**Background**
An integrator is building a line for pressed cement tiles at one customer's plant. It needs a tile stacking and pallet picking machine that takes in empty pallets, loads them with tiles and builds a stack. The hall's crane lifts the finished stack straight up. The integrator supplies the fence, the main switch and the operator's desk.

**Goals**
- Load twelve tiles on a pallet, in four rows of three, and add it to the stack within two minutes.
- Handle rows of up to 35 kg and filled pallets of 125 kg. Build stacks of six, 750 kg in all.
- Never let a tile drop more than 5 mm, and never rest a load on a tile.
- Keep the stack level within 10 mm from end to end while it moves.
- Let nothing raised fall when power or air is cut.

**Constraints**
- Tiles: 330 x 330 x 28 mm, arriving from one side with their undersides 855 mm above the floor. The line can hold tiles back between rows.
- Pallets: 1580 x 1040 mm, 40 kg, pushed in by the line from one end at 653 mm.
  - Two side runners, 16 mm wide and 86 mm high, carry the pallet above.
  - The deck is level with the runner tops. It has lengthwise slats on five cross rungs, 40 mm wide, 20 mm thick and at 385 mm pitch.
  - The second and fourth rungs reach 52 mm below the runner tops.
- Space: 4.8 m long, 2.3 m wide, 2.3 m high. The crane's path above the stack stays open.
- Mass: 1200 kg at most, for the truck that sets it in place.
- Supply: 400 V three-phase, 1.5 kW, and air at 6 bar.
- Cement dust is always present.
- Volume: 12 machines a year. The maker is a small steel fabricator and machine builder. It has no dies, moulds or patterns for this job, and no machine tool that takes the whole welded frame.

## Design

**Where the heights and loads come from**

Heights are above the floor. The line pushes pallets in over an end table at 653 mm, as asked. A pallet on slides at 651 mm has its deck at 737 mm and its tile tops at 765 mm. Tiles arrive at 855 mm, so each row must come down 118 mm when only a 5 mm drop is allowed. The stack weighs 750 kg, or 3.7 kN at each end if it is held by its ends.

**Stacking from below**

A gripper that stacks from above needs a gantry in the crane's path. I hold the stack by its end rungs and add each new pallet underneath, so the top stays open. The magazine guides leave 5 mm at each end of the pallet and 7 mm at each side.

The lifts travel 200 mm. At the top, the held runners are at 774 mm, 9 mm above the arriving tiles. At the bottom, the pawls lie 77 mm under the new pallet's end rungs. A pawl tip needs about 65 mm of height to swing in. The pawls' tails bear on the lift beam, so the load holds them shut.

**Two lifts without a shaft between them**

A coupling shaft would have to run around the pallet's path. I use two separate air cylinders, each with a position transducer and a proportional valve. The 10 mm level limit then rests on control.

The stack hangs 100 mm from the cylinder axis, a moment of 3.68 kN x 0.1 m = 368 N m. Guide bushes 175 mm apart take it with 2.1 kN at each level. At a friction of 0.1 that adds 0.42 kN. With a carriage of about 35 kg, each lift needs 3.68 + 0.34 + 0.42 = 4.44 kN. A 100 mm bore pulls 4.4 kN before seal losses, which is too little. A 125 mm bore pulls 6.9 kN, about 6.5 kN net.

**Bringing a row down**

Pushing tiles straight onto the deck would drop them. Suction cups would have to seal on dusty, porous faces. Instead, six comb blades rise between the slats to 853 mm. A pusher slides the row from the belts at 855 mm, over a plate at 854 mm, onto the comb, which lowers it to the deck. The blades are 310 mm long in a 345 mm gap between rungs, so 17.5 mm is free at each end.

The 63 mm comb cylinder gives about 1.75 kN against 0.51 kN for the row and comb. The 50 mm pusher cylinder gives 1.1 kN. The row needs 35 kg x 9.81 x 0.5 = 0.17 kN.

**Getting behind an empty pallet**

Two chains carry a shuttle whose dogs push the fourth rung. On the way out, the dogs must pass under the next empty pallet. Hinged dogs would save the lifting linkage, but one that stuck in the dust could go unnoticed. I use solid dogs and raise the pallet.

The cross conveyor's lowest bar passes only about 9 mm above the pallet, so the lifting skids and the conveyor rise together by 81 mm. This moves about 180 kg every cycle, and I accept that. With a pallet and a row the load is 255 kg, or 2.5 kN on 113 mm arms. The rod acts at 85 mm when the unit is down, which is the worst point, so it must pull 2.5 x 113 / 85 = 3.3 kN. An 80 mm bore gives at most 2.8 kN. The 100 mm bore gives about 4.2 kN.

Rigid bars join three pairs of dogs, and only the middle pair is bolted to the chains. That pair stays between the shafts, while the pushing pair runs 195 mm past the head shaft. This keeps the bed shorter.

**Drives**

- **Pallet drive:** a 0.75 kW brake motor at 60:1 turns sprockets of 82 mm pitch radius at 23 rpm, which gives 0.2 m/s. It gives 180 N m. Sliding 125 kg at a friction of 0.5 needs 613 N x 0.082 m = 50 N m.
- **Cross belts:** a 0.37 kW motor at 30:1 gives 0.25 m/s and 55 N m. A row needs 172 N x 0.05 m = 9 N m.

Both worm gearboxes sit directly on their shafts and are held by torque arms.

**A bed that is never machined whole**

Each bed side is folded from 8 mm S235, 370 mm deep. It weighs about 500 x 8 x 3580 mm x 7.85 g/cm³ = 112 kg before cut-outs. A flat 15 mm plate of that depth weighs 156 kg and has no flanges to bolt to.

Shaft holes are laser cut before welding. Flanged insert bearings align themselves, so the welded bed needs no boring. The small lift beams are bored after welding: their pawl bearings are reamed in one line, and their guide bush seats are bored in line.

The magazine's outer end hangs from two outriggers. Each carries about 2.3 kN at 315 mm from its joint, or 725 N m. Three M12 bolts take this, the top one with about 5 kN. That is 59 MPa in its thread, where even class 4.6 yields at 240 MPa.

**Twelve a year, in dust**

At this volume, plates are laser cut and folded, and tubes and bars are sawn. The long shafts are sawn from bright bar and get milled keyseats, pins and rollers are turned, and the dogs are milled. Plates therefore have plain outlines and one thickness each. Cranks are S355, while shafts, pawls and dogs are C45.

The lift and pusher rods run in plain bronze bushes with wipers, and rolling bearings are sealed. Cylinders, gear motors, bearings, chains, belts, valves and controls are bought.

**Stopping, cables and hoses**

An emergency stop or the fence's door switch opens both channels of a safety relay. This drops the contactor and vents the air. Spring-applied rod locks then hold the lifts, the linkage and the comb.

Leads run in a duct inside the bed, and hoses to the inner lift climb inside a magazine post. The release lines hang in a spiral between the fixed bar and each moving carriage. The valve terminal sits behind a screwed cover.

**Assembly and service**

1. Weld and paint the frames, then bolt on the feet and level the bed with shims.
2. Fit rollers, shafts, chains, shuttle, skids and comb.
3. Bolt on the magazine with its lifts.
4. Fit the cranks, pin on the finished cross unit and set the rods.
5. Fit controls, hoses and guards.

The belts have hinged fasteners and the chains connecting links, so both change without pulling a shaft. Each pawl release cylinder lifts out on its mount once the pawl shaft and the release lever are off.

**Check against the brief**

- **Two minutes a pallet:** met by calculation. Shuttle 26 s, linkage 2 s, four rows at 7.3 s, four row feeds at 6 s and lifts 6 s come to about 87 s one after the other. The line brings in the next pallet meanwhile.
- **750 kg stack:** met, with 6.5 kN against 4.44 kN at each lift.
- **125 kg pallet and 35 kg row:** met, by the drive figures above.
- **Drop of 5 mm:** met, with two steps of 1 mm. The heights must be set on site.
- **No load on tiles:** met. The runners carry the stack, and the deep rungs pass 6 mm above the tiles.
- **Level within 10 mm:** to be tested. I aim for 5 mm.
- **Nothing falls:** met on ratings. The locks hold 7.5 kN against 4.0 kN at each lift, 5 kN against 3.3 kN at the linkage and 1.9 kN against 0.51 kN at the comb.
- **Size:** met, at 4.26 x 2.04 x 2.03 m against 4.8 x 2.3 x 2.3 m.
- **Mass:** estimated at 1000 kg against 1200 kg, to be weighed.
- **Power:** to be tested. The motors and the 24 V supply are rated at 1.24 kW together, but motor losses come on top. With both motors at full load that passes 1.5 kW, so the PLC must run them in turn, which the 87 s above allow for.
- **Dust:** to be tested in service.

The weakest point is the shuttle's position. A switch counts sprocket teeth, one every 19 mm of travel, while the comb has 17.5 mm to spare. The row stops therefore depend on timing between teeth, and an encoder is the remedy if the stops scatter. The chains and belts are open, so the machine may run only inside the fence. The comb and the dogs suit this one pallet.

design.py (build123d, millimetres) builds the pieces and their assembly, and ends with product, the parts list, where each made piece names the folder of its shop programs. Its other words: bodies: what moves as one, the first standing still; joins: how the copies of a body hold; joints: a tree, each at 0 in the pose drawn; stops: copies that meet at the end of a range; loops: pins that close a linkage; couples: gears, screws, belts and cables; cables: drawn only; order: each copy with the way it comes from, and how far; show: about six seconds of the product at work; carries: the load of its use; yearly: how many are made in a year; spec: the ratings, loads, sizes and flows of such a product; drives: what moves each axis; tools: tool points with their payload. Part 1 of 5:

FILE: design.py
"""Tile stacking and pallet picking machine: pallet magazine with two air lifts, chain shuttle, comb lift, and a cross conveyor on a side linkage."""

from functools import cache
from math import acos, asin, atan2, cos, degrees, dist, hypot, pi, radians, sin, sqrt, tan

from build123d import *


X, Y, Z, NX, NY, NZ = (1, 0, 0), (0, 1, 0), (0, 0, 1), (-1, 0, 0), (0, -1, 0), (0, 0, -1)
SIDES = (-1, 1)  # near, far
CLEAR = {5: 5.5, 6: 6.6, 8: 9, 10: 11, 12: 13.5, 14: 15.5, 16: 17.5}
PITCH = {5: 0.8, 6: 1, 8: 1.25, 10: 1.5, 12: 1.75, 14: 2, 16: 2, 20: 2.5}
LEAD_IN = 0.5
LOCK_WASHER = {6: (10, 6.4, 0.7), 10: (16, 10.5, 1), 12: (18, 13, 1.1)}  # ribbed conical washers, pressed flat: outside, bore, thickness
KEYS = {40: (12, 8, 5), 35: (10, 8, 5), 30: (8, 7, 4), 28: (8, 7, 4)}  # DIN 6885 by shaft: width, height, depth in the shaft

# Pallets pass through one way. The line slides an empty one over the end table onto the lifting skids. The linkage raises it while the dogs run
# under it, and sets it down in front of the last pair, which push it along the skids. At four stops the comb rises through its deck, takes a row
# of tiles level from the belts, and lowers it onto the slats. In the magazine the lifts add it to the bottom of the stack, and a crane takes the
# stack out at the top.
# A pallet, 1580 x 1040 and 40 kg, stands on two side runners, 16 wide and as high as the stack's pitch, which lie outside the tiles and carry the pallet above.
# Five rungs, 20 thick and flush with the runners' tops, hold slats that run lengthwise beside the comb's blades; the second and the fourth reach
# 52 down, to the dogs. With twelve tiles 330 x 330 x 28 it weighs 125 kg, and the magazine takes six
PALLET_L, STACK_PITCH, STACK, RUNG_W, RUNG_T, ROW_PITCH, ROWS, TILE = 1580, 86, 6, 40, 20, 385, 4, 330
ROW_HALF = 3 * TILE / 2

# Bed
BED_X0, BED_X1, BED_Y, BED_TOP, BED_BOTTOM = 320, 3900, 535, 650, 280
SIDE_T, SIDE_R, TOP_FLANGE, BOTTOM_FLANGE = 8, 10, 47, 100
WALL_Y, FLANGE_HOLE_Y = BED_Y - SIDE_T, 562
ARCH_C, ARCH_R, ARCH_FOOT, ARCH_W, ARCH_T, ARCH_SPAN = (300, 205), 272, 300, 80, 6, (22, 82)
MEMBER_X, MEMBER_Z, MEMBER = (640, 1170, 1750, 2850, 3350, 3800), 300, (100, 50, 8)
LEG_X, LEG_Y, LEG_LOW, LEG_DEPTH, LEG_T, LEG_R = (634, 3378), 517, 65, 75, 6, 8
LEG_TOP, LEG_TOE = (-69, 141), (-48, 48)
FOOT_T, FOOT, FOOT_TOP, FOOT_BOLT_Z = 12, (60, 50, 6), 135, (85, 115)
FOOT_Y = LEG_Y - LEG_T - FOOT[0] / 2
JOINT_W, JOINT_H, JOINT_T, JOINT_Z, JOINT_BOLTS = 70, 124, 15, 545, (-42, 0, 42)
DUCT_X, DUCT_Y, DUCT = (660, 3780), -270, (100, 40, 2)
WAY_D, WAYS = 50, ((965, 535), (1025, 535), (3020, 400), (3480, 400))  # cable ways in the near side
TABLE_X, TABLE_T, TABLE_SKIRT, TABLE_Y, TABLE_BOLT_X = (3790, 4120), 3, 55, 590, (3820, 3880)
# Each way that the pallet slides onto lies 1 lower and 1 wider than the one before: end table, lifting skids, fixed skids.
SKID, SKID_T, SKID_Z, SKID_X, SKID_STEP = 25, 3, 648, (430, 2465), 1
SKID_LUG, SKID_LUG_X, SKID_TAB, SKID_TAB_X = (25, 50, 30), [520 + 320 * i for i in range(7)], (40, 8, 53), (800, 1780, 2400)
FUNNEL_Y, FUNNEL_T = (WALL_Y - SKID_T - 2 * SKID_STEP, 550), 8

# Magazine
MAG_X0, MAG_X1 = 15, 1605
GUIDE_W, GUIDE_T, GUIDE_FLARE, GUIDE_TIP = 65, 8, 28, 105
GUIDE_LOW, GUIDE_HIGH, FRONT_KNEE, REAR_KNEE = 662, 795, 1505, 1935
FOOT_KNEE, GUIDE_FOOT = 820, 50  # the end guides that begin above the pallet are flared at the foot too
POST, POST_TOP, POST_LOW, POST_PAD = 40, 1350, 555, 10
POST_X, POST_Y, POST_BOLT = (MAG_X0 - 10, MAG_X1 + 10), BED_Y + POST / 2, 45
REAR_RAIL_Z, END_TIE_AT = (838, 1812), (205, 585)

# Lifts. Their own x runs from the cylinder toward the magazine.
LIFT_GAP, LIFT_UP, LIFT_DOWN = 80, 110, 90  # travel
LIFT_X = (MAG_X0 - LIFT_GAP, MAG_X1 + LIFT_GAP)
BAR, BAR_Z, BAR_HALF, STEADY_Z, STEADY_T = (40, 60, 4), 1408, 485, 1215, 12
BAR_U = LIFT_GAP - GUIDE_T - BAR[0]
BEAM, BEAM_WALL, BEAM_Z, BEAM_HALF, CAP_T = 80, 5, 770, (239, 472), 8
BEAM_TOP, EYE_Z = BEAM_Z + BEAM, 805
ROD_D, ROD_U, ROD_Y, ROD_END_Z, ROD_BLOCK_T = 30, -15, 110, 788, 20
STEADY_U, STEADY_NECK, STEADY_SCREW, HOSE_Y, BAR_WAY = 59, (67, 77), 13, 160, 32
SPOT_FACE = (34, 1)  # cut in the rod blocks after welding
ROD_TOP = BAR_Z - ROD_BLOCK_T + SPOT_FACE[1]
BUSH_TUBE_L, BUSH_D, BUSH_L, BUSH_LOW = 235, 36, 30, 30
PAWL_U, PAWL_Z, PAWL_Y, PAWL_T, PAWL_REACH, PAWL_SHAFT_D, CHEEK_T = 20, 730, (205, 370), 25, 92, 20, 12
PAWL_PLAY = 2  # between its cheeks, for the plate's thickness and the welding jig
CHEEK_OFF = (PAWL_T + PAWL_PLAY) / 2
CROSS_PIN_AT, PAWL_PIN, LEVER_PIN = 30, (6, 40), (5, 32)  # the cross pins slope so far from level that punch and anvil both pass under the beam
RELEASE_Y, RELEASE_STROKE, LEVER_T = 165, 40, 10
FORK_GAP = LEVER_T + PAWL_PLAY + 0.5  # the lever floats with its shaft, and never leans on the piston rod
FORK_D, FORK_PLAY, FORK_PIN = 25, 0.2, (8, 22)  # the pin lies below the fork's surface, and passes through its guide
FORK_GUIDE_D, FORK_GUIDE_L, FORK_LAND = (29, 32), BEAM - 1.5, 25  # the guide's holes in the beam's bottom and top wall, its length, its bearing length
FORK_GUIDE_FIT = (0.08, -0.05)  # over those holes: pressed into the lower one, a slip fit in the upper
RELEASE_ARM = PAWL_U - ROD_U
PAWL_SWING = 2 * degrees(atan2(RELEASE_STROKE / 2, RELEASE_ARM))
LEVER_AT, LEVER_SLOT = 180 - PAWL_SWING / 2, 8.2
RELEASE_PIN_Z, FORK_TOP, FORK_SLOT = PAWL_Z + RELEASE_STROKE / 2, 87, 38
MOUNT_T, MOUNT_SCREWS = 20, ((25, -12), (25, 12))  # the release cylinder lifts out on its mount, with its fork, to be set
RELEASE_Z = BEAM_TOP + MOUNT_T
HOOD_Z, HOOD_U, HOOD_SCREWS = (722, 1037), (-74, 77), ((-2, 803), (26, 803))
SHIELD_Y, SHIELD_TOP, SHIELD_U, SHIELD_T, SHIELD_SCREWS = (138, 476), 1195, 30, 5, (-90, 0, 90)
SHEET, SHEET_R = 3, 3
LUG_T, LUG_REACH, PIN_D, PIN_TAIL, PIN_WASHER = 12, 27, 20, 24, 6
# Compact tie-rod cylinders with a rod lock, by bore: square, tie rods, cap, barrel without stroke, rod, lock, rod stand-out
LIFT_BORE, LINK_BORE, LIFT_STROKE = 125, 100, LIFT_UP + LIFT_DOWN
BIG = {125: (135, 110, 26, 81, 32, 92, 11), 100: (110, 89, 22, 67, 25, 90, 10)}
EYES = {125: (50, 20, 70, 25), 100: (41, 14, 60, 20)}  # ISO 15552 rear eye MP4: reach, base, width, pin
SHUT = {bore: EYES[bore][0] + BIG[bore][3] + BIG[bore][5] + BIG[bore][6] for bore in BIG}  # from the eye to the rod's shoulder, without stroke
HANGER_HALF, HANG = [EYES[bore][2] / 2 + 0.5 + LUG_T for bore in (LIFT_BORE, LINK_BORE)]  # over the lugs
ROD_END_L, BALL_W, LOCK_NUT, PORT_U = 77, 25, 10, 20  # ISO 8139 rod end M20 x 1.5 and its lock nut
LIFT_SHOULDER_Z = EYE_Z + ROD_END_L + LOCK_NUT
HANG_Z = LIFT_SHOULDER_Z + SHUT[LIFT_BORE] + LIFT_STROKE + LIFT_UP
FULL_Z = PAWL_Z + LIFT_UP + RUNG_T / 2 + (STACK - 1) * STACK_PITCH  # a switch sees the top pallet of a full stack

# Pallet conveyor: hollow-pin chain ANSI 60HP
CHAIN_P, TEETH, CHAIN_LINKS, CHAIN_H, CHAIN_W, CHAIN_INSIDE, CHAIN_Y = 19.05, 27, 360, 18, 26, 12.7, 465
PITCH_R = round(CHAIN_P / 2 / sin(pi / TEETH))
SHAFT_D, SHAFT_Z, TAIL_X, SHAFT_HOLE = 40, 565, 490, 50
HEAD_D = 35  # the head shaft has the bore of its gearbox
HEAD_X = TAIL_X + round((CHAIN_LINKS - TEETH) / 2 * CHAIN_P)
CHAIN_TOP = SHAFT_Z + PITCH_R + CHAIN_H / 2
SPROCKET_HUB, SPROCKET_KEY, TAIL_HALF = 35, 36, 598
# UCFL208, UCFL207, UCFL206: length, width, bolts, flange, boss, overall, ring
FLANGED = {40: (175, 100, 144, 15, 36, 52, 53), 35: (161, 90, 130, 14, 34, 45, 47), 30: (148, 80, 117, 13, 31, 40, 44)}
INSERT_SCREWS = {40: (8, 46.5), 35: (8, 39.5), 30: (6, 35.5)}  # size, height
INSERT_WAYS = [(s * sin(pi / 3), -cos(pi / 3), 0) for s in SIDES]
TAKE_X, TAKE_Y, TAKE_GAP, TAKE_RAIL, TAKE_RAIL_H, TAKE_POST, TAKE_SLOT = (322, 665), 562.5, 102, 15, 20, 25, (365, 545)
TAKE_WALL, TAKE_HOLE, TAKE_WASHER = (72, 88), 29, 6  # end wall of the UCT208 and its hole; DIN 7349 washers
ROLLER_D, ROLLER_W, ROLLER_X = 90, 30, [927 + 350 * i for i in range(7)] + [3480]
RIB_H, RIB_W = 2.5, CHAIN_INSIDE - 0.7  # runs between the inner plates of the chain
SEAT_R, CLIP_GROOVE = (47 - 0.02) / 2, (49.5, 14.05, 15.9)  # 6204 outer ring, N7; DIN 472 groove: diameter, from, to
ROLLER_Z, AXLE_L = CHAIN_TOP - CHAIN_H - ROLLER_D / 2, WALL_Y - CHAIN_Y - 7
DOG_X, DOG_L, DOG_FOOT, DOG_W, DOG_UP, DOG_DOWN, DOG_BOLT = (790, 1266, 1857), 104, 64, 44, 54, 15, 19
DOG_BAR, TIE_X, TIE_W, SHUTTLE_ON = 20, 1782, 40, 2000  # the tie stands under the pushed rung, clear of the comb
PALLET_X = DOG_X[-1] - DOG_L / 2 - RUNG_W - (ROWS - 1) * ROW_PITCH  # the front end of a pallet that the dogs push
SHUTTLE_BACK = PALLET_X - (MAG_X0 + MAG_X1 - PALLET_L) / 2
DOG_SLOT, DOG_LEAD, CHAIN_BORE, TIE_T = CHAIN_W + 1, 2.5, 5.1, 16
BUFFER_L, BUFFER_Y, BUFFER_Z, SWITCH_Y, SWITCH_GAP = 20, -355, 629, -305, 5
STRIKER_X, STRIKER_T, STRIKER_LOW, SHELF_TOP, SHELF_T = TIE_X - TIE_W / 2, 20, 612, 600, 12
BUFFER_X = (STRIKER_X - SHUTTLE_BACK - BUFFER_L, STRIKER_X + STRIKER_T + SHUTTLE_ON + BUFFER_L)
SWITCH_OFF = BUFFER_L + STRIKER_T / 2
COUNT_AT, COUNT_Y = (HEAD_X - 69, SHAFT_Z - 40), -CHAIN_Y - 7.5  # tooth counter, 2 mm from the teeth
# Worm gear motors by size: length, foot, height, hub length, flange, bore, bolt circle, screw, motor diameter, motor length, ratio, torque arm
WORM = {90: (206, 103, 238, 140, 130, HEAD_D, 130, 10, 156, 260, 60, 200), 75: (172, 86, 205, 120, 112, 28, 115, 8, 138, 210, 30, 150)}
HUB_GAP, ARM_T, TORQUE_SPACER = 10.5, 8, 57.5
GEAR_TILT = 12  # the pallet motor points this far below level
HUB_Y = BED_Y + FLANGED[SHAFT_D][5] + HUB_GAP
SPACER_L = HUB_Y - BED_Y - FLANGED[HEAD_D][5]

# Side linkage
ROCK_X, ROCK_Z, CRANK_T, LIFT_ARM, LIFT_ARM_AT, DROP_ARM, DROP_ARM_AT = (2525, 3325), 580, 25, 120, 200, 145, -32
ARM_PIN = (LIFT_ARM * cos(radians(LIFT_ARM_AT)), LIFT_ARM * sin(radians(LIFT_ARM_AT)))
DROP_PIN = (DROP_ARM * cos(radians(DROP_ARM_AT)), DROP_ARM * sin(radians(DROP_ARM_AT)))
PINCH, PINCH_Y, PINCH_SLIT = (36, 42), 30, 3  # a screw across a slit clamps each crank on its shaft: half width and height of the boss
RAIL_Y, RAIL_X, RAIL_Z, RAIL = HUB_Y + CRANK_T / 2, (2165, 3490), 627, (50, 30, 3)
RAIL_FORK, LUG_SIDE = 47, 10  # 1 mm to each side of the arm
LIFT_SKID_X, LIFT_SKID_Y, SKID_ARM, SKID_ARM_X = (2480, 3780), WALL_Y - SKID_STEP, (40, 12, 104), (2560, 2860, 3260, 3460)
ARRIVAL_Y, ARRIVAL_Z, SWITCH_POST = -534, 705, (40, 8, 62)  # on the first skid arm, a switch sees an empty pallet arrive
BALL_GAP, LINK_PIVOT, LINK_STROKE, SLEEVE_L = 6, (1195, 405), 80, 640  # the cylinder lies in the guard
LINK_Y = HUB_Y + CRANK_T + BALL_GAP + BALL_W / 2
LINK_EYE = (ROCK_X[0] + DROP_PIN[0], ROCK_Z + DROP_PIN[1])
LINK_L, LINK_SHOULDER = dist(LINK_PIVOT, LINK_EYE), SHUT[LINK_BORE] + 2 * LINK_STROKE
LINK_BASE = dist(LINK_PIVOT, (ROCK_X[0], ROCK_Z))
ROCK_AT = [degrees(acos((LINK_BASE**2 + DROP_ARM**2 - c**2) / (2 * LINK_BASE * DROP_ARM))) for c in (LINK_L, LINK_L - LINK_STROKE)]
LINK_AT = [degrees(acos((LINK_BASE**2 + c**2 - DROP_ARM**2) / (2 * LINK_BASE * c))) for c in (LINK_L, LINK_L - LINK_STROKE)]
ROCK_SWING, LINK_SWING = ROCK_AT[0] - ROCK_AT[1], LINK_AT[1] - LINK_AT[0]
SLEEVE_END, THREAD_IN = LINK_SHOULDER + LOCK_NUT + SLEEVE_L, 30
REST_X, REST_TOP = 2195, 603
GUARD_X, GUARD_Z, GUARD_Y, GUARD_T, GUARD_SCREW_X = (868, 1498), (290, 735), 700, 2, (920, 1440)
GUARD_RIM, COVER_DEEP, COVER_SCREW, GUARD_LUG = 25, 32, 17, 30
STACK_SENSOR = (1450, -612, 800)  # stands on the guard, and sees the runners of the stack, raised or set down
SKID_SWITCH = (GUARD_SCREW_X[0], SKID_T - 1 - WALL_Y, 700)  # in the first guard post, 1 behind the skid's guiding face: it sees a pallet that stands on the skids
VALVES_AT, VALVE_SCREWS = (985, 420), ((-80, -45), (80, -45), (-80, 45), (80, 45))
VALVE_X = [17 * (k - 3.5) for k in range(8)]

# Cross unit
PLATE_T, BELT_PLATE_X, FRONT_X, REAR_X = 8, 2507, 2655, 2903
CROSS_Z, CROSS_H, CROSS_HEAD_Y, CROSS_TAIL_Y, IDLER_Y, CROSS_END = 802, 100, -900, 950, -727, (82, 102)
CROSS_TOP, FENCE_Y, FENCE_TOP = CROSS_Z + CROSS_H / 2, 525, 955
PULLEY_D, PULLEY_W, PULLEY_HUB, CROSS_SHAFT_D, BELT_W, BELT_T, PULLEY_KEY = 100, 46, 16, 30, 40, 3, 45
RIM_H, RIM_W = 2, 2.5  # rims that keep the belts on
BELT_X = (BELT_PLATE_X + PLATE_T + AXLE_L + 7, 2720, 2860)
END_STAY_Y, PUSH_Y, PUSH_ROD_Y, STAY, IDLER_TAKE_UP = (-620, 700), 215, 90, 40, 24
BELT_TAKE_UP, JACK_BLOCK, JACK_Y, JACK_OFF = (-5, 20), (20, 30, 20), 845, 8  # the tail bearings are jacked along slots
BELT_PLAY, LIP, LIP_L, LIP_UP = 1, (4, 20), 1100, 2  # lips hold the belts against the pusher
CROSS_HUB_X = REAR_X + PLATE_T + TORQUE_SPACER + ARM_T - 3
CROSS_HEAD_X, CROSS_TAIL_X = (2612, CROSS_HUB_X + WORM[75][3] - 1), (2536, 2955)
NOSE_AT, NOSE_D, NOSE_Y, APRON_Y, APRON_W, APRON_SLOPE = (2424, 759), 25, (-812, 545), -690, 103, 43  # the apron sheds crumbs; no tile touches it
PUSH_PLATE_T, PUSH_Z, PUSH_STROKE, PUSH_OUT, BLADE = 10, 910, 500, 37, (2 * ROW_HALF - 10, 90, 12)
BLADE_X, PUSH_ROD_L, PUSH_SCREWS, LINEAR_SCREWS = REAR_X, PUSH_STROKE + 140, 46.5, 30.4  # ISO 15552 bore 50; LMK20L
PUSH_PLATE_X = BLADE_X + BLADE[2] + PUSH_OUT - PUSH_PLATE_T
PUSH_VALVE_AT = (-215, 1050)
MAST_BLOCK, MAST_Y, MAST_Z, MAST_BOLT_Z = 25, 610, (775, 1255), (792, 834)
MAST_X = REAR_X + PLATE_T + MAST_BLOCK + POST / 2
ARM_Z, ARM_L, FEELER_Y, FEELER_W, FEELER_L, FEELER_OUT, FEELER_SLOPE, SENSOR_BOX_Z = 1198, 520, 225, 150, 345, 240, 23, (1135, 1240)
CLAMP, CLAMP_Z, CLAMP_OFF, CLAMP_SCREW_X = (30, 25), (-18, 31), 18, (0, 6)
STOP_Y, STOP_Z, STOP_T, STOP_ROD_L, STOP_ROD_X, STOP_SCREW_Z = -ROW_HALF, 885, 12, 130, (2770, 2870), (880, 910)
ENTRY_Y, ENTRY_TOP, ENTRY_FRONT, ENTRY_REAR = (850, 1010), 965, ((872, 790), (872, 830)), ((880, 915), (980, 915))

# Comb, inside the bed. Raised, it stands 1 below the belt plate, which is 1 below the belts
COMB_X, COMB_Y, COMB_L, COMB_T, COMB_STROKE = BLADE_X - PUSH_STROKE - TILE / 2, (80, 250, 410), 310, 8, 200
BELT_PLATE_TOP = CROSS_TOP + BELT_T - 1
COMB_TOP, COMB_BEAM, COMB_BEAM_Z, COMB_FOOT_T, COMB_SCREWS = BELT_PLATE_TOP - 1 - COMB_STROKE, 40, 455, 10, [(a * 28, b * 40) for a in SIDES for b in SIDES]
GUIDED_LOCK = (70, 30)  # the rod lock on top of the comb's cylinder: square, height
GUIDED, GUIDED_PLATE, GUIDED_RODS = (78, 162, 49 + COMB_STROKE), (GUIDED_LOCK[1] + 12, GUIDED_LOCK[1] + 28), 62  # guided cylinder, bore 63: body; its plate from, to; half the rods' pitch
GUIDED_Z, GUIDED_SCREWS = COMB_BEAM_Z - COMB_FOOT_T - GUIDED_PLATE[1], [(s * 40, z) for s in SIDES for z in (-35, -105)]
COMB_MOUNT_X, COMB_MOUNT_T, COMB_MEMBER = COMB_X + GUIDED[0] / 2, 15, (MEMBER[0], 60, 4)
ROW_STOPS = [COMB_X - RUNG_W / 2 - (k + 0.5) * ROW_PITCH - PALLET_X for k in range(ROWS)]  # where the shuttle waits for each row

# Control box
BOX_AT, BOX_Y, BOX_T, PILLAR_L = (3000, 453), 650, 1.5, 155
GASKET_W, GASKET_T, GASKET_SQUEEZE, SEAL_T = 9, 6, 2, 1  # lid gasket, and seals at the screws through box and lid
LID_Z = BOX_T + PILLAR_L
BOX = (350, 370, LID_Z - GASKET_T + GASKET_SQUEEZE)
LID = (BOX[0] + 13, BOX[1] + 13)
BOX_MOUNTS = [(x, z) for x in (-130, 130) for z in (-143, 17)]
BOX_PILLARS = [(x, z) for x in (-158, 158) for z in (-168, 168)]
DIN_Z, DIN_L, DIN_SCREW = (57, -95), 310, 146  # the inverters stand over the fan, with 50 free above and below
GLANDS = [(-125 + 35 * i, 35) for i in range(6)] + [(-5, 95), (30, 95)]
BOX_SIDE = {"inlet": (-105, 115), "fence": (-50, 115)}  # height and depth of 22 mm units
LAMP_AT, EARTH_AT = (-110, -85), (100, -150)
FAN_AT, OUTLET_AT, FAN, FAN_SCREWS, VENT_D, GRILLE_T = (95, 95), (132, 60), (80, 25), 71.5, 76, 10
FRL_AT, FRL_BRACKET_T = (3790, -690, 270), 6

# Clips and earth studs
STUD_SEAT, CLIP_OFF, CLIP_UP, CROSS_CLIP_Z = 1.5, 23, 12.5, 768
HOSE_Z, RISER_Y, MOTOR_CLIP, BED_EARTH, CROSS_EARTH = (603, 620), CLIP_UP - WALL_Y, (3215, 345), (3215, 430), (-690, 825)


# ---------------------------------------------------------------- features and stock
def at(p, z=Z, x=None):
    return Location(Plane(tuple(p), x_dir=x or (X if abs(z[0]) < 0.9 else Y), z_dir=z))


def front(x, y, z):
    """A plate that faces the front; its thickness runs toward -y."""
    return at((x, y, z), NY, X)


def across(x, y, z):
    """A plate across the bed; its thickness runs toward +x."""
    return at((x, y, z), X, Y)


def square(side):
    return [(a * side / 2, b * side / 2) for a in SIDES for b in SIDES]


def outline(points):
    """A face through corners (x, y) or (x, y, radius)."""
    spots, corners = [Vector(p[0], p[1]) for p in points], []
    for i, p in enumerate(spots):
        r = points[i][2] if len(points[i]) > 2 else 0
        a, b = (spots[i - 1] - p).normalized(), (spots[(i + 1) % len(spots)] - p).normalized()
        half = radians(a.get_angle(b)) / 2
        corners.append((p + a * (r / tan(half)), p + (a + b).normalized() * (r / sin(half) - r), p + b * (r / tan(half))) if r else (p,))
    edges = []
    for here, after in zip(corners, corners[1:] + corners[:1]):
        edges += [Edge.make_three_point_arc(*here)] if len(here) > 1 else []
        edges += [Edge.make_line(here[-1], after[0])] if (here[-1] - after[0]).length > 1e-6 else []
    return Face(Wire(edges))


def oblong(x0, x1, y0, y1, r=0):
    return [(x0, y0, r), (x1, y0, r), (x1, y1, r), (x0, y1, r)]


def folded(path, t, r):
    """The section of a sheet that follows path, its thickness on the left, with inside radius r."""
    p = [Vector(*q) for q in path]
    ways = [(b - a).normalized() for a, b in zip(p, p[1:])]
    right, left = [], []
    for i, q in enumerate(p):
        a, b = ways[max(i - 1, 0)], ways[min(i, len(ways) - 1)]
        turn, off = a.cross(b).Z, q + Vector(-a.Y - b.Y, a.X + b.X) * (t / (1 + a.dot(b)))
        right.append((q.X, q.Y, r + t * (turn > 0) if turn else 0))
        left.append((off.X, off.Y, r + t * (turn < 0) if turn else 0))
    return outline(right + left[::-1])


def link_face(a, ra, b, rb):
    """The web between two round bosses."""
    way, lean = atan2(b[1] - a[1], b[0] - a[0]), pi / 2 - asin((ra - rb) / dist(a, b))
    return outline([(c[0] + r * cos(way + s * lean), c[1] + r * sin(way + s * lean)) for c, r, s in ((a, ra, -1), (b, rb, -1), (b, rb, 1), (a, ra, 1))])


def prism(face, plane, amount, mode=Mode.ADD):
    extrude(plane * face, amount, dir=plane.z_dir, mode=mode)


def block(x0, x1, y0, y1, z0, z1, r=0, mode=Mode.ADD):
    prism(outline(oblong(x0, x1, y0, y1, r)), Plane.XY.offset(z0), z1 - z0, mode)


def pegs(d, points, along, length, mode=Mode.ADD):
    with Locations(*[at(p, along) for p in points]):
        Cylinder(d / 2, length, align=(Align.CENTER, Align.CENTER, Align.MIN), mode=mode)


def holes(d, points, along, depth):
    pegs(d, points, along, depth, Mode.SUBTRACT)


def spin(profile, place=Location(), mode=Mode.ADD):
    """Revolves (radius, z) corners about the z axis of place."""
    revolve(place * (Plane.XZ * outline(profile)), Axis.Z.located(place), mode=mode)


def tapped(d, points, along, depth, pitch=None):
    """Blind tapped holes: thread, three pitches of core hole, and the drill's point."""
    core = (d - (pitch or PITCH[d])) / 2
    floor = depth + 3 * (pitch or PITCH[d])
    for p in points:
        spin([(0, 0), (d / 2, 0), (d / 2, depth), (core, depth), (core, floor), (0, floor + 0.6 * core)], at(p, along), Mode.SUBTRACT)


def lead_in(d, points, z):
    """A chamfer at the upper mouth of holes along z."""
    for x, y in points:
        spin([(0, 0), (d / 2 + LEAD_IN, 0), (d / 2 - LEAD_IN, -2 * LEAD_IN), (0, -2 * LEAD_IN)], Pos(x, y, z), Mode.SUBTRACT)


def eye_plate(corners, t, d):
    """A flat piece with one reamed hole at its origin."""
    with BuildPart() as p:
        add(plate(corners, t, (d, [(0, 0)])))
        lead_in(d, [(0, 0)], t)
    return p.part


def flange(a, b, t, r, height):
    """A square flange up from the edge a to b of a flat that lies on its left."""
    way = (Vector(*b) - Vector(*a)).normalized()
    prism(folded([(0, 0), (r + t, 0), (r + t, height)], t, r), Plane((*b, 0), x_dir=(way.Y, -way.X, 0), z_dir=-way), dist(a, b))


def tray(w, h, t, r, heights):
    """A sheet w by h outside, with flanges along -y, +x, +y and -x (0: none)."""
    s, e, n, west = [(r + t) * bool(v) for v in heights]
    c = [(-w / 2 + west, -h / 2 + s), (w / 2 - e, -h / 2 + s), (w / 2 - e, h / 2 - n), (-w / 2 + west, h / 2 - n)]
    prism(outline(c), Plane.XY, t)
    for a, b, height in zip(c, c[1:] + c[:1], heights):
        if height:
            flange(a, b, t, r, height)


def keyseat(d, z, length):
    """A DIN 6885 keyseat on the +x side of a shaft along z."""
    w, _, deep = KEYS[d]
    prism(outline(oblong(-w / 2, w / 2, z - length / 2, z + length / 2, w / 2)), Plane.YZ.offset(d / 2 - deep), 2 * deep, Mode.SUBTRACT)


def keyway(d, z0, z1):
    """A DIN 6885 keyway on the +x side of a bore along z."""
    w, h, deep = KEYS[d]
    block(0, d / 2 - deep + h + 0.3, -w / 2, w / 2, z0, z1, mode=Mode.SUBTRACT)


def plate(corners, t, *drilled):
    """A flat piece with through holes, given as (diameter, points)."""
    with BuildPart() as p:
        with BuildSketch():
            add(outline(corners))
            for d, points in drilled:
                with Locations(*points):
                    Circle(d / 2, mode=Mode.SUBTRACT)
        extrude(amount=t)
    return p.part


def tube(w, h, wall, length):
    """Hollow section, EN 10219, along z."""
    with BuildPart() as p:
        with BuildSketch():
            RectangleRounded(w, h, 2 * wall)
            RectangleRounded(w - 2 * wall, h - 2 * wall, wall, mode=Mode.SUBTRACT)
        extrude(amount=length)
    return p.part


def channel(w, h, wall, length):
    """Channel along z, its back on y = 0."""
    return plate([(-w / 2, 0), (w / 2, 0), (w / 2, h), (w / 2 - wall, h), (w / 2 - wall, wall), (wall - w / 2, wall), (wall - w / 2, h), (-w / 2, h)], length)


def angle(side, wall, length):
    """Equal angle along z, its heel on the axis."""
    return plate([(0, 0), (side, 0), (side, wall), (wall, wall), (wall, side), (0, side)], length)


def bar(w, h, length):
    return plate(oblong(-w / 2, w / 2, -h / 2, h / 2), length)


def turned(profile):
    with BuildPart() as p:
        with BuildSketch(Plane.XZ):
            add(outline(profile))
        revolve(axis=Axis.Z)
    return p.part


def rod(d, length, c=1):
    return turned([(0, 0), (d / 2 - c, 0), (d / 2, c), (d / 2, length - c), (d / 2 - c, length), (0, length)])


def ring(d, bore, length, c=0.5):
    ro, ri = d / 2, bore / 2
    if not c:
        return turned(oblong(ri, ro, 0, length))
    return turned([(ri + c, 0), (ro - c, 0), (ro, c), (ro, length - c), (ro - c, length), (ri + c, length), (ri, length - c), (ri, c)])


def mirrored(shape, plane):
    with BuildPart() as p:
        add(shape)
        mirror(about=plane, mode=Mode.REPLACE)
    return p.part


# ---------------------------------------------------------------- bed
def side_section():
    """Side plate section: top flange outward, bottom flange inward; the outer face is y = 0."""
    return folded([(-TOP_FLANGE, BED_TOP - SIDE_T), (0, BED_TOP - SIDE_T), (0, BED_BOTTOM), (BOTTOM_FLANGE, BED_BOTTOM)], SIDE_T, SIDE_R)


@cache
def bed_side():
    arch_x = ARCH_C[0] + sqrt(ARCH_R**2 - (ARCH_FOOT - ARCH_C[1]) ** 2)
    shafts = [(HEAD_X, SHAFT_Z, HEAD_D), *[(x, ROCK_Z, SHAFT_D) for x in ROCK_X]]
    with BuildPart() as p:
        prism(side_section(), Plane.YZ.offset(BED_X0), BED_X1 - BED_X0)
        with BuildSketch(Plane.XZ):
            with Locations(ARCH_C):
                Circle(ARCH_R)
            add(outline(oblong(0, arch_x, 0, ARCH_C[1] + ARCH_R)), mode=Mode.INTERSECT)
            with Locations((sum(TAKE_SLOT) / 2, SHAFT_Z)):
                SlotOverall(TAKE_SLOT[1] - TAKE_SLOT[0], SHAFT_HOLE)
        extrude(amount=-BOTTOM_FLANGE, mode=Mode.SUBTRACT)
        holes(SHAFT_HOLE, [(x, 0, z) for x, z, _ in shafts], Y, SIDE_T)
        holes(CLEAR[14], [(x + s * FLANGED[d][2] / 2, 0, z) for x, z, d in shafts for s in SIDES], Y, SIDE_T)
        holes(CLEAR[10], [(x, 0, ROLLER_Z) for x in ROLLER_X], Y, SIDE_T)
        holes(CLEAR[10], [(x, BED_Y - FLANGE_HOLE_Y, BED_TOP) for x in (*SKID_TAB_X, *[POST_X[1] + s * POST_BOLT for s in SIDES])], NZ, SIDE_T)
        holes(8, [(x, BED_Y - FLANGE_HOLE_Y, BED_TOP) for x in TABLE_BOLT_X], NZ, SIDE_T)
    return p.part


@cache
def make_near_side():
    with BuildPart() as p:
        add(bed_side())
        holes(WAY_D, [(x, 0, z) for x, z in WAYS], Y, SIDE_T)
        holes(6, [(VALVES_AT[0] + x, 0, VALVES_AT[1] + z) for x, z in VALVE_SCREWS], Y, SIDE_T)
        holes(CLEAR[12], [(HEAD_X + WORM[90][11], 0, SHAFT_Z)], Y, SIDE_T)
        holes(12, [(COUNT_AT[0], 0, COUNT_AT[1])], Y, SIDE_T)  # M12 x 1 switch
        holes(25, [(POST_X[1], BED_Y - FLANGE_HOLE_Y + 3, BED_TOP)], NZ, SIDE_T)  # hoses into the post
    return p.part


@cache
def make_far_side():
    return mirrored(bed_side(), Plane.XZ)


@cache
def make_cross_member():
    return channel(*MEMBER, 2 * WALL_Y)


@cache
def make_arch_strip():
    with BuildPart() as p:
        with BuildSketch(Plane.XZ):
            add(outline(oblong(ARCH_R, ARCH_R + ARCH_T, 0, ARCH_W)))
        revolve(axis=Axis.Z, revolution_arc=ARCH_SPAN[1] - ARCH_SPAN[0])
    return p.part


@cache
def make_joint_plate():
    return plate(oblong(-JOINT_W / 2, JOINT_W / 2, -JOINT_H / 2, JOINT_H / 2), JOINT_T, (CLEAR[12], [(0, z) for z in JOINT_BOLTS]))


@cache
def make_left_leg():
    inset = LEG_T + LEG_R
    c = [(LEG_TOE[0] + inset, LEG_LOW), (LEG_TOE[1] - inset, LEG_LOW), (LEG_TOP[1] - inset, BED_BOTTOM), (LEG_TOP[0] + inset, BED_BOTTOM)]
    with BuildPart() as p:
        prism(outline(c), Plane.XY, LEG_T)
        flange(c[1], c[2], LEG_T, LEG_R, LEG_DEPTH)
        flange(c[3], c[0], LEG_T, LEG_R, LEG_DEPTH)
        holes(CLEAR[12], [(0, z, 0) for z in FOOT_BOLT_Z], Z, LEG_T)
    return p.part


@cache
def make_right_leg():
    return mirrored(make_left_leg(), Plane.YZ)


@cache
def make_foot_plate():
    return plate(oblong(-42, 108, -58, 58, 6), FOOT_T, (18, [(80, s * 30) for s in SIDES]))  # M16 floor anchors


@cache
def make_foot_channel():
    with BuildPart() as p:
        add(channel(*FOOT, FOOT_TOP - FOOT_T))
        holes(CLEAR[12], [(0, 0, z - FOOT_T) for z in FOOT_BOLT_Z], Y, FOOT[2])
    return p.part


@cache
def make_foot_gusset():
    return plate([(0, 0), (60, 0), (60, 6), (12, 44), (0, 44)], 8)


@cache
def make_take_up_post():
    with BuildPart() as p:
        add(bar(TAKE_POST, TAKE_GAP + 2 * TAKE_RAIL, TAKE_Y - TAKE_RAIL / 2 - BED_Y))
        holes(8, [(0, s * (TAKE_GAP + TAKE_RAIL) / 2, 0) for s in SIDES], Z, TAKE_Y - BED_Y)
    return p.part


@cache
def make_take_up_block():
    half, seat = TAKE_GAP / 2 + TAKE_RAIL, TAKE_Y - TAKE_RAIL / 2 - BED_Y
    with BuildPart() as p:
        add(plate([(-half, 0), (half, 0), (half, seat), (40, seat, 2), (36, 46, 6), (-36, 46, 6), (-40, seat, 2), (-half, seat)], TAKE_POST, (CLEAR[16], [(0, TAKE_Y - BED_Y)])))
        holes(8, [(s * (TAKE_GAP + TAKE_RAIL) / 2, 0, TAKE_POST / 2) for s in SIDES], Y, seat)
    return p.part


@cache
def make_take_up_rail():
    length = TAKE_X[1] - TAKE_X[0]
    with BuildPart() as p:
        block(-TAKE_RAIL / 2, TAKE_RAIL / 2, -TAKE_RAIL / 2, TAKE_RAIL_H - TAKE_RAIL / 2, 0, length)
        holes(CLEAR[8], [(-TAKE_RAIL / 2, 0, z) for z in (TAKE_POST / 2, length - TAKE_POST / 2)], X, TAKE_RAIL)
    return p.part


@cache
def make_stop_shelf():  # welded along the near side, between the runs of the chain
    tip = SWITCH_Y + 20
    corners = [(-95, -WALL_Y), (10, -WALL_Y), (10, BUFFER_Y, 10), (SWITCH_OFF + 18, BUFFER_Y + 20, 10), (SWITCH_OFF + 18, tip, 10), (-40, tip, 20), (-95, -450, 30)]
    return plate(corners, SHELF_T, (18, [(SWITCH_OFF, SWITCH_Y)]))  # M18 x 1 switch


@cache
def make_buffer_post():
    high = BUFFER_Z - SHELF_TOP
    return plate([(-35, 0), (35, 0), (35, high + 25, 15), (-35, high + 25, 15)], SHELF_T, (10, [(0, high)]))


@cache
def make_cable_duct():
    return channel(*DUCT, DUCT_X[1] - DUCT_X[0])


@cache
def make_cylinder_bracket():
    return tube(BEAM, BEAM, BEAM_WALL, LINK_Y + 52 - BED_Y)


@cache
def make_rest_gusset():
    with BuildPart() as p:
        add(plate([(0, 0), (0, -105), (60, -105, 45), (92, -50, 45), (92, 0)], 20))
        tapped(10, [(RAIL_Y - BED_Y, 0, 10)], NY, 28)
    return p.part


def guard_lug(length):
    with BuildPart() as p:
        add(bar(GUARD_LUG, GUARD_LUG, length))
        tapped(6, [(0, 0, length)], NZ, 14)
    return p.part


@cache
def make_guard_post():  # M18 x 1 for a proximity switch
    with BuildPart() as p:
        add(guard_lug(GUARD_Z[1] - GUARD_T - BED_TOP))
        holes(18, [(0, -GUARD_LUG / 2, SKID_SWITCH[2] - BED_TOP)], Y, GUARD_LUG)
    return p.part


@cache
def make_guard_block():
    return guard_lug(40)


@cache
def make_box_standoff():
    with BuildPart() as p:
        add(rod(25, BOX_Y - BED_Y))
        tapped(8, [(0, 0, BOX_Y - BED_Y)], NZ, 20)
    return p.part


@cache
def make_air_bracket():
    reach = -FRL_AT[1] - BED_Y - 31 - FRL_BRACKET_T
    with BuildPart() as p:
        prism(folded([(0, 60), (reach, 60), (reach, -25)], FRL_BRACKET_T, LEG_R), Plane.YZ.offset(-50), 100)
        holes(6, [(s * 35, reach, 0) for s in SIDES], Y, FRL_BRACKET_T)
    return p.part


@cache
def make_end_table():
    length = TABLE_X[1] - TABLE_X[0]
    with BuildPart() as p:
        tray(length, 2 * TABLE_Y, TABLE_T, SHEET_R, (TABLE_SKIRT, TABLE_SKIRT, TABLE_SKIRT, 0))
        block(-length, -length / 2 + 135, -WALL_Y + 20, WALL_Y - 20, 0, TABLE_T, 15, Mode.SUBTRACT)  # way for the dogs
        holes(CLEAR[8], [(x - sum(TABLE_X) / 2, s * FLANGE_HOLE_Y, 0) for x in TABLE_BOLT_X for s in SIDES], Z, TABLE_T)
    return p.part


@cache
def make_funnel():  # steers an arriving pallet between the skids
    x0, x1, back = TABLE_X[0], TABLE_X[1] - 10, TABLE_Y - 8
    corners = [(x0, FUNNEL_Y[0], 3), (x0 + 60, FUNNEL_Y[0], 100), (x1, FUNNEL_Y[1], 10), (x1, back, 3), (x0, back, 3)]
    return plate(corners, FUNNEL_T, (CLEAR[8], [(x, FLANGE_HOLE_Y) for x in TABLE_BOLT_X]))


@cache
def make_skid():
    """The pallet's runner slides on one leg, and the other guides it."""
    return angle(SKID, SKID_T, SKID_X[1] - SKID_X[0])


@cache
def make_skid_lug():
    return bar(*SKID_LUG)


@cache
def make_skid_tab():
    with BuildPart() as p:
        add(bar(*SKID_TAB))
        holes(CLEAR[10], [(0, -SKID_TAB[1] / 2, FLANGE_HOLE_Y - WALL_Y)], Y, SKID_TAB[1])
    return p.part


# ---------------------------------------------------------------- magazine
@cache
def make_near_outrigger():
    x0, x1 = POST_X[0] - POST / 2, POST_X[0] + POST / 2
    neck = BED_TOP - SIDE_T - SIDE_R - 10
    with BuildPart() as p:
        prism(side_section(), Plane.YZ.offset(x0), BED_X0 - x0)
        with BuildSketch(Plane.XZ):
            add(outline([(x0, 578), (x1, 578), (BED_X0, 476), (BED_X0, BED_TOP), (x1, BED_TOP), (x1, neck), (x0, neck)]))
        extrude(amount=BOTTOM_FLANGE, both=True, mode=Mode.INTERSECT)
    return p.part


@cache
def make_far_outrigger():
    return mirrored(make_near_outrigger(), Plane.XZ)


@cache
def make_outer_post():
    return tube(POST, POST, 4, POST_TOP - POST_LOW)


@cache
def make_inner_post():
    return tube(POST, POST, 4, POST_TOP - BED_TOP - POST_PAD)


@cache
def make_post_pad():
    off = FLANGE_HOLE_Y - POST_Y
    return plate(oblong(-65, 65, -POST / 2, 27, 3), POST_PAD, (CLEAR[10], [(s * POST_BOLT, off) for s in SIDES]), (32, [(0, off - 3)]))


def guide(height, foot=0):
    """A pallet guide with a flared, rounded tip, and perhaps a flared foot; its sliding face is y = 0."""
    out, along = sin(radians(GUIDE_FLARE)), cos(radians(GUIDE_FLARE))
    path = [(GUIDE_TIP * out, height + GUIDE_TIP * along), (0, height), (0, 0)] + [(foot * out, -foot * along)] * bool(foot)
    with BuildPart() as p:
        prism(folded(path, GUIDE_T, SIDE_R), Plane.YZ.offset(-GUIDE_W / 2), GUIDE_W)
        fillet([e for e in p.edges() if abs(e.length - GUIDE_T) < 0.01 and e.center().Z > height + GUIDE_TIP / 2], 26)
    return p.part


@cache
def make_rear_guide():
    return guide(REAR_KNEE - GUIDE_HIGH)


@cache
def make_end_guide():
    return guide(REAR_KNEE - FOOT_KNEE, GUIDE_FOOT)


@cache
def make_front_guide():
    return guide(FRONT_KNEE - GUIDE_LOW)


@cache
def make_gate_guide():  # ends above the pallet's way in
    with BuildPart() as p:
        add(guide(FRONT_KNEE - FOOT_KNEE, GUIDE_FOOT))
        holes(18, [(0, 0, FULL_Z - FOOT_KNEE)], Y, GUIDE_T)  # M18 x 1 switch
    return p.part


@cache
def make_rear_rail():
    return tube(30, 60, 3, POST_X[1] - POST_X[0] - POST)


@cache
def make_cylinder_bar():
    with BuildPart() as p:
        add(tube(BAR[1], BAR[0], BAR[2], 2 * BAR_HALF))
        holes(BAR_WAY, [(0, BAR[0] / 2, BAR_HALF + s * HOSE_Y) for s in SIDES], NY, BAR[2])  # the hoses run inside
    return p.part


def lug(reach, r, hole):
    return eye_plate([(reach, -r), (reach, r), (-r, r, r), (-r, -r, r)], LUG_T, hole)


@cache
def make_hanger_lug():
    return lug(BAR_U, 26, EYES[LIFT_BORE][3])


@cache
def make_cylinder_lug():
    return lug(LUG_REACH, 23, PIN_D + 0.2)


@cache
def make_rod_block():
    """The spot face is cut after welding, square to the bar; it is wider than the rod, which finds its place from the carriage."""
    with BuildPart() as p:
        add(plate([(BAR_U - ROD_U + 28, -24), (BAR_U - ROD_U + 28, 24), (-24, 24, 10), (-24, -24, 10)], ROD_BLOCK_T, (CLEAR[16], [(0, 0)])))
        holes(SPOT_FACE[0], [(0, 0, 0)], Z, SPOT_FACE[1])
    return p.part


@cache
def make_steady_plate():
    face, gap = LIFT_GAP - GUIDE_T, BIG[LIFT_BORE][0] / 2 + 2
    back = 2 * STEADY_U - face
    half = [(STEADY_NECK[1], ROD_Y + 20), (face, ROD_Y + 50), (face, BAR_HALF), (back, BAR_HALF), (back, gap, 4), (STEADY_NECK[0], gap, 4)]
    return plate(half + [(p[0], -p[1], *p[2:]) for p in half[::-1]], STEADY_T, (6, [(STEADY_U, s * ROD_Y + k * STEADY_SCREW) for s in SIDES for k in SIDES]))


@cache
def make_rod_steady():
    reach = STEADY_U - ROD_U
    return plate([(reach + 12, -24, 3), (reach + 12, 24, 3), (-24, 24, 24), (-24, -24, 24)], STEADY_T, (ROD_D + 1, [(0, 0)]), (CLEAR[6], [(reach, k * STEADY_SCREW) for k in SIDES]))


# ---------------------------------------------------------------- lifts
def lift_beam(half):
    """Along z, with its top toward +y."""
    with BuildPart() as p:
        add(tube(BEAM, BEAM, BEAM_WALL, 2 * half))
        holes(38, [(ROD_U, BEAM / 2, half + s * ROD_Y) for s in SIDES], NY, BEAM)
        holes(56, [(0, BEAM / 2, half)], NY, BEAM_WALL + 1)
        for d, depth in zip(FORK_GUIDE_D, (BEAM, BEAM_WALL + 1)):
            holes(d, [(ROD_U, BEAM / 2, half - RELEASE_Y)], NY, depth)
        holes(5, [(ROD_U + u, BEAM / 2, half - RELEASE_Y - y) for u, y in MOUNT_SCREWS], NY, BEAM_WALL)
        holes(25, [(-BEAM / 2, EYE_Z - BEAM_Z - BEAM / 2, half)], X, BEAM)
    return p.part


@cache
def make_outer_beam():
    return lift_beam(BEAM_HALF[0])


@cache
def make_inner_beam():
    with BuildPart() as p:
        add(lift_beam(BEAM_HALF[1]))
        holes(5, [(-10, BEAM / 2, BEAM_HALF[1] + s * sum(SHIELD_Y) / 2 + y) for s in SIDES for y in SHIELD_SCREWS], NY, BEAM_WALL)
    return p.part


@cache
def make_beam_cap():
    return plate(oblong(-38, 38, -38, 38, 8), CAP_T, (8, [(u, z - BEAM_Z - BEAM / 2) for u, z in HOOD_SCREWS]))


@cache
def make_cheek():
    """The four cheeks of a beam are drilled and reamed in one line after welding, with piloted tools."""
    high = BEAM_Z - PAWL_Z
    return eye_plate([(-40, high), (-40, high - 8), (-22, -24, 20), (24, -24, 24), (24, 16, 24), (10, high)], CHEEK_T, 24)


@cache
def make_bush_tube():
    """Both seats are bored after welding, the second clocked in line with the first."""
    top, low, r = BUSH_TUBE_L, BUSH_LOW + BUSH_L, BUSH_D / 2
    bore = [(r + LEAD_IN, top), (r, top - LEAD_IN), (r, top - BUSH_L), (r - 1, top - BUSH_L), (r - 1, low), (r, low), (r, BUSH_LOW), (r + LEAD_IN, BUSH_LOW - 1), (r + LEAD_IN, 0)]
    return turned([(24.5, 0), (25, 0.5), (25, top - 1), (24, top), *bore])


@cache
def make_guide_rod():
    with BuildPart() as p:
        add(rod(ROD_D, ROD_TOP - ROD_END_Z))
        tapped(16, [(0, 0, ROD_TOP - ROD_END_Z)], NZ, 30)
    return p.part


@cache
def make_eye_bush():  # slips into the beam, and the pin keeps it there
    length = (BEAM - BALL_W) / 2
    return turned([(10.5, -2.5), (15.5, -2.5), (16, -2), (16, 0), (12.48, 0), (12.48, 6), (12.3, 7), (12.3, length - 0.5), (11.8, length), (10.3, length), (10, length - 0.3), (10, -2)])


def pin(grip, d=PIN_D):
    """Headed pin, M12 at its end."""
    r, head = d / 2 - 0.02, d / 2 + 5
    return turned([(0, 5), (head - 1, 5), (head, 4), (head, 0), (r, 0), (r, 0.5 - grip), (r - 0.5, -grip), (6, -grip), (6, -grip - PIN_TAIL + 1), (5, -grip - PIN_TAIL), (0, -grip - PIN_TAIL)])


@cache
def make_hanger_pin():
    return pin(2 * HANGER_HALF + 0.4, EYES[LIFT_BORE][3])


@cache
def make_cylinder_pin():
    return pin(2 * HANG + 0.4)


@cache
def make_rail_pin():
    return pin(RAIL_FORK + 0.4)


def cross_hole(d, z):
    """For a cross pin, through a hub about z."""
    way = (cos(radians(CROSS_PIN_AT)), sin(radians(CROSS_PIN_AT)), 0)
    holes(d, [(-2 * PAWL_SHAFT_D * way[0], -2 * PAWL_SHAFT_D * way[1], z)], way, 4 * PAWL_SHAFT_D)


@cache
def make_pawl():
    stop = BEAM_Z - PAWL_Z
    with BuildPart() as p:
        add(eye_plate([(PAWL_REACH, 0, 2), (26, 0, 8), (14, 22, 12), (-12, 22, 6), (-24, stop, 2), (-50, stop, 2), (-50, 22, 8), (-20, -22, 20), (20, -22, 40), (PAWL_REACH, -10, 3)], PAWL_T, PAWL_SHAFT_D))
        cross_hole(PAWL_PIN[0], PAWL_T / 2)
    return p.part


def pawl_shaft(y):
    half = y + CHEEK_OFF + CHEEK_T + 2
    with BuildPart() as p:
        add(rod(PAWL_SHAFT_D - 0.04, 2 * half))
        holes(PAWL_PIN[0], [(0, -10, half + s * y) for s in SIDES], Y, 20)
        holes(LEVER_PIN[0], [(0, -10, half - RELEASE_Y)], Y, 20)
    return p.part


@cache
def make_outer_pawl_shaft():
    return pawl_shaft(PAWL_Y[0])


@cache
def make_inner_pawl_shaft():
    return pawl_shaft(PAWL_Y[1])

@cache
def make_release_lever():
    """Its slot is open at the tip, and slides onto the pin that is already in the fork"""
    inner, outer, half = RELEASE_ARM - 1, hypot(RELEASE_ARM, RELEASE_STROKE / 2) + 1, LEVER_SLOT / 2
    tip = Rot(0, 0, LEVER_AT) * Pos(outer, 0)
    flank = [(inner - outer - half, half, half), (9, half), (14, half + 2)]
    with BuildPart() as p:
        with BuildSketch():
            Circle(18)
            with Locations(tip):
                Circle(13)
            add(link_face((0, 0), 18, tuple(tip.position)[:2], 13))
            Circle(PAWL_SHAFT_D / 2, mode=Mode.SUBTRACT)
            add(tip * outline([(c[0], -c[1], *c[2:]) for c in flank] + flank[::-1]), mode=Mode.SUBTRACT)
        extrude(amount=LEVER_T)
        lead_in(PAWL_SHAFT_D, [(0, 0)], LEVER_T)
        cross_hole(LEVER_PIN[0], LEVER_T / 2)
    return p.part


@cache
def make_release_mount():  # M22 x 1.5 for an ISO 6432 nose
    return plate(oblong(-18, 36, -22, 22, 6), MOUNT_T, (22, [(0, 0)]), (CLEAR[5], MOUNT_SCREWS))


@cache
def make_fork_guide():
    """Takes the lever's side thrust off the piston rod. It is pressed down onto the beam's bottom wall, and lies under the release mount"""
    (spigot, body), r, top, c = [(d + over) / 2 for d, over in zip(FORK_GUIDE_D, FORK_GUIDE_FIT)], FORK_D / 2, FORK_GUIDE_L, LEAD_IN
    bore = [(r + 1, top), (r + 1, FORK_LAND + 1), (r, FORK_LAND), (r, c), (r + c, 0)]
    return turned([(spigot - c, 0), (spigot, c), (spigot, BEAM_WALL), (body - c, BEAM_WALL), (body, BEAM_WALL + c), (body, top - c), (body - c, top), *bore])


@cache
def make_release_fork():
    with BuildPart() as p:
        add(rod(FORK_D - FORK_PLAY, FORK_TOP + 10))
        tapped(10, [(0, 0, FORK_TOP + 10)], NZ, 20, 1.25)
        block(-13, 13, -FORK_GAP / 2, FORK_GAP / 2, 0, FORK_SLOT, mode=Mode.SUBTRACT)
        holes(FORK_PIN[0], [(0, -13, 10)], Y, 26)
    return p.part


@cache
def make_lift_hood():
    """The back lies on z = 0, the sides rise from it; y is up."""
    high, deep, half = HOOD_Z[1] - HOOD_Z[0], HOOD_U[1] - HOOD_U[0], BEAM_HALF[0] + CAP_T + SHEET
    with BuildPart() as p:
        tray(2 * half, high, SHEET, SHEET_R, (0, deep, 0, deep))
        holes(CLEAR[8], [(-half, z - sum(HOOD_Z) / 2, u - HOOD_U[0]) for u, z in HOOD_SCREWS], X, 2 * half)
    return p.part


@cache
def make_lift_shield():
    half, foot = (SHIELD_Y[1] - SHIELD_Y[0]) / 2, SHIELD_SCREWS[-1] + 28
    with BuildPart() as p:
        prism(folded([(-60, 0), (0, 0), (0, SHIELD_TOP - BEAM_TOP)], SHIELD_T, SHIELD_T), Plane.XZ.offset(-half), 2 * half)
        fillet(p.edges().filter_by(Axis.X).group_by(Axis.Z)[-1], 15)
        for s in SIDES:
            block(-61, 1, *sorted((s * foot, s * half)), 0, 16, mode=Mode.SUBTRACT)
        holes(CLEAR[5], [(-10 - SHIELD_U, y, 0) for y in SHIELD_SCREWS], Z, SHIELD_T)
    return p.part


# ---------------------------------------------------------------- pallet conveyor
SPROCKET_KEY_Y, GEAR_KEY, END_TAP = CHAIN_Y + 15, 100, 28
END_PLAY = 0.2  # the shafts stand so far out of their hubs: each end washer seats on its shaft, and draws nothing against a bearing
HEAD_Y = (-HUB_Y - WORM[90][3] - END_PLAY, BED_Y + 48)


def long_shaft(d, y0, y1, keys, screws=()):
    """Bright bar, h9, along z from y0 to y1, with an end screw at the ends named."""
    with BuildPart() as p:
        add(rod(d, y1 - y0, LEAD_IN))
        for y, length in keys:
            keyseat(d, y - y0, length)
        for s in screws:
            tapped(12, [(0, 0, (y1 - y0) * (s > 0))], (0, 0, -s), END_TAP)
    return p.part


SPROCKET_KEYS = [(s * SPROCKET_KEY_Y, SPROCKET_KEY) for s in SIDES]


@cache
def make_tail_shaft():
    return long_shaft(SHAFT_D, -TAIL_HALF, TAIL_HALF, SPROCKET_KEYS)


@cache
def make_head_shaft():
    return long_shaft(HEAD_D, *HEAD_Y, [(-HUB_Y - WORM[90][3] / 2, GEAR_KEY), *SPROCKET_KEYS], (-1,))


@cache
def make_roller_axle():
    end = AXLE_L + 13.5
    with BuildPart() as p:
        add(turned([(0, 0), (14.5, 0), (15, 0.5), (15, AXLE_L - 20), (13, AXLE_L - 18), (13, AXLE_L), (10, AXLE_L), (10, end - 0.5), (9.5, end), (0, end)]))
        tapped(10, [(0, 0, 0)], Z, 22)
        tapped(8, [(0, 0, end)], NZ, 17)
    return p.part


def tread():
    """The outside of a belt pulley, with its rims."""
    r, w = PULLEY_D / 2, PULLEY_W / 2
    half = [(r, w - RIM_W), (r + RIM_H, w - RIM_W), (r + RIM_H, w - 1), (r + RIM_H - 1, w)]
    return [(radius, -z) for radius, z in half[::-1]] + half


def wheel(w, outside):
    """A wheel with a seat for one sealed 6204 bearing in its middle, between a shoulder at z = 0 and a circlip; outside is measured from the middle."""
    z0, z1, (clip, c0, c1) = 7 - w / 2, 7 + w / 2, CLIP_GROOVE
    groove = [(SEAT_R, c1), (clip / 2, c1), (clip / 2, c0), (SEAT_R, c0)]
    return turned([(20.5, z0), *[(r, 7 + z) for r, z in outside], (24.5, z1), (SEAT_R, z1 - 1), *groove, (SEAT_R, 0), (20, 0), (20, z0 + 0.5)])


@cache
def make_support_roller():
    """It carries only chain and shuttle: the pallets stand on the skids."""
    r, w = ROLLER_D / 2, ROLLER_W / 2
    half = [(r + RIB_H, RIB_W / 2 - 1.5), (r, RIB_W / 2), (r, w - 1), (r - 1, w)]
    return wheel(ROLLER_W, [(radius, -z) for radius, z in half[::-1]] + half)


@cache
def make_dog():
    """z = 0 is the top of the chain, which the legs straddle; their bevels lead it in at the sprockets."""
    half = [(DOG_SLOT / 2, 0.5), (DOG_SLOT / 2, DOG_LEAD - DOG_DOWN), (DOG_SLOT / 2 + DOG_LEAD, -DOG_DOWN)]
    with BuildPart() as p:
        with BuildSketch(Plane.XZ):
            add(outline([(-DOG_FOOT / 2, -DOG_DOWN, 4), (DOG_FOOT / 2, -DOG_DOWN, 4), (DOG_L / 2, 34, 12), (DOG_L / 2, DOG_UP, 10), (-DOG_L / 2, DOG_UP, 10), (-DOG_L / 2, 34, 12)]))
        extrude(amount=DOG_W / 2, both=True)
        block(-DOG_L, DOG_L, -DOG_BAR / 2 - 0.05, DOG_BAR / 2 + 0.05, -DOG_DOWN, DOG_BAR, mode=Mode.SUBTRACT)
        prism(outline(half + [(-y, z) for y, z in half[::-1]]), Plane.YZ.offset(-DOG_L), 2 * DOG_L, Mode.SUBTRACT)
        holes(CLEAR[8], [(s * DOG_BOLT, -DOG_W / 2, DOG_BAR / 2) for s in SIDES], Y, DOG_W)
        holes(CHAIN_BORE, [(s * CHAIN_P / 2, -DOG_W / 2, -CHAIN_H / 2) for s in SIDES], Y, DOG_W)  # bolts through two hollow pins of the chain
    return p.part


@cache
def make_dog_bar():  # bright square bar, h11
    x0 = DOG_X[0] - DOG_L / 2
    with BuildPart() as p:
        add(bar(DOG_BAR, DOG_BAR, DOG_X[-1] + DOG_L / 2 - x0))
        holes(CLEAR[8], [(-DOG_BAR / 2, 0, x - x0 + s * DOG_BOLT) for x in DOG_X for s in SIDES], X, DOG_BAR)
    return p.part


@cache
def make_shuttle_tie():
    return bar(TIE_W, TIE_T, 2 * CHAIN_Y - DOG_BAR)


@cache
def make_striker():  # meets the buffers, and passes over the end switches
    top = CHAIN_TOP + (DOG_BAR - TIE_T) / 2
    return plate([(BUFFER_Y - 35, top), (BUFFER_Y - 35, STRIKER_LOW, 8), (SWITCH_Y + 20, STRIKER_LOW, 8), (SWITCH_Y + 20, top)], STRIKER_T)


def torque_arm(size, turn=0):
    circle, screw, reach = WORM[size][6], WORM[size][7], WORM[size][11]
    with BuildPart() as p:
        with BuildSketch():
            Circle(circle / 2 + 14)
            with Locations((reach, 0)):
                Circle(20)
            add(link_face((0, 0), circle / 2 + 14, (reach, 0), 20))
            Circle(circle / 2 - 16, mode=Mode.SUBTRACT)
            with PolarLocations(circle / 2, 4, 45 + turn):
                Circle(CLEAR[screw] / 2, mode=Mode.SUBTRACT)
            with Locations((reach, 0)):
                Circle(CLEAR[12] / 2, mode=Mode.SUBTRACT)
        extrude(amount=ARM_T)
    return p.part


@cache
def make_pallet_torque_arm():
    return torque_arm(90, GEAR_TILT)


@cache
def make_cross_torque_arm():
    return torque_arm(75)


@cache
def make_torque_spacer():
    return ring(30, CLEAR[12], TORQUE_SPACER)


@cache
def make_shaft_spacer():
    return ring(46, HEAD_D + 0.2, SPACER_L)


@cache
def make_end_washer():
    return ring(52, CLEAR[12], 6, 0)


# ---------------------------------------------------------------- side linkage
ROCK_HALF, CRANK_KEY = HUB_Y + CRANK_T + END_PLAY, CRANK_T - 0.2


@cache
def make_rock_shaft():
    """Its keyseats are open at the ends, so that the keys bear over the whole width of the cranks."""
    return long_shaft(SHAFT_D, -ROCK_HALF, ROCK_HALF, [(s * (HUB_Y + 15), 30 + KEYS[SHAFT_D][0]) for s in SIDES], SIDES)
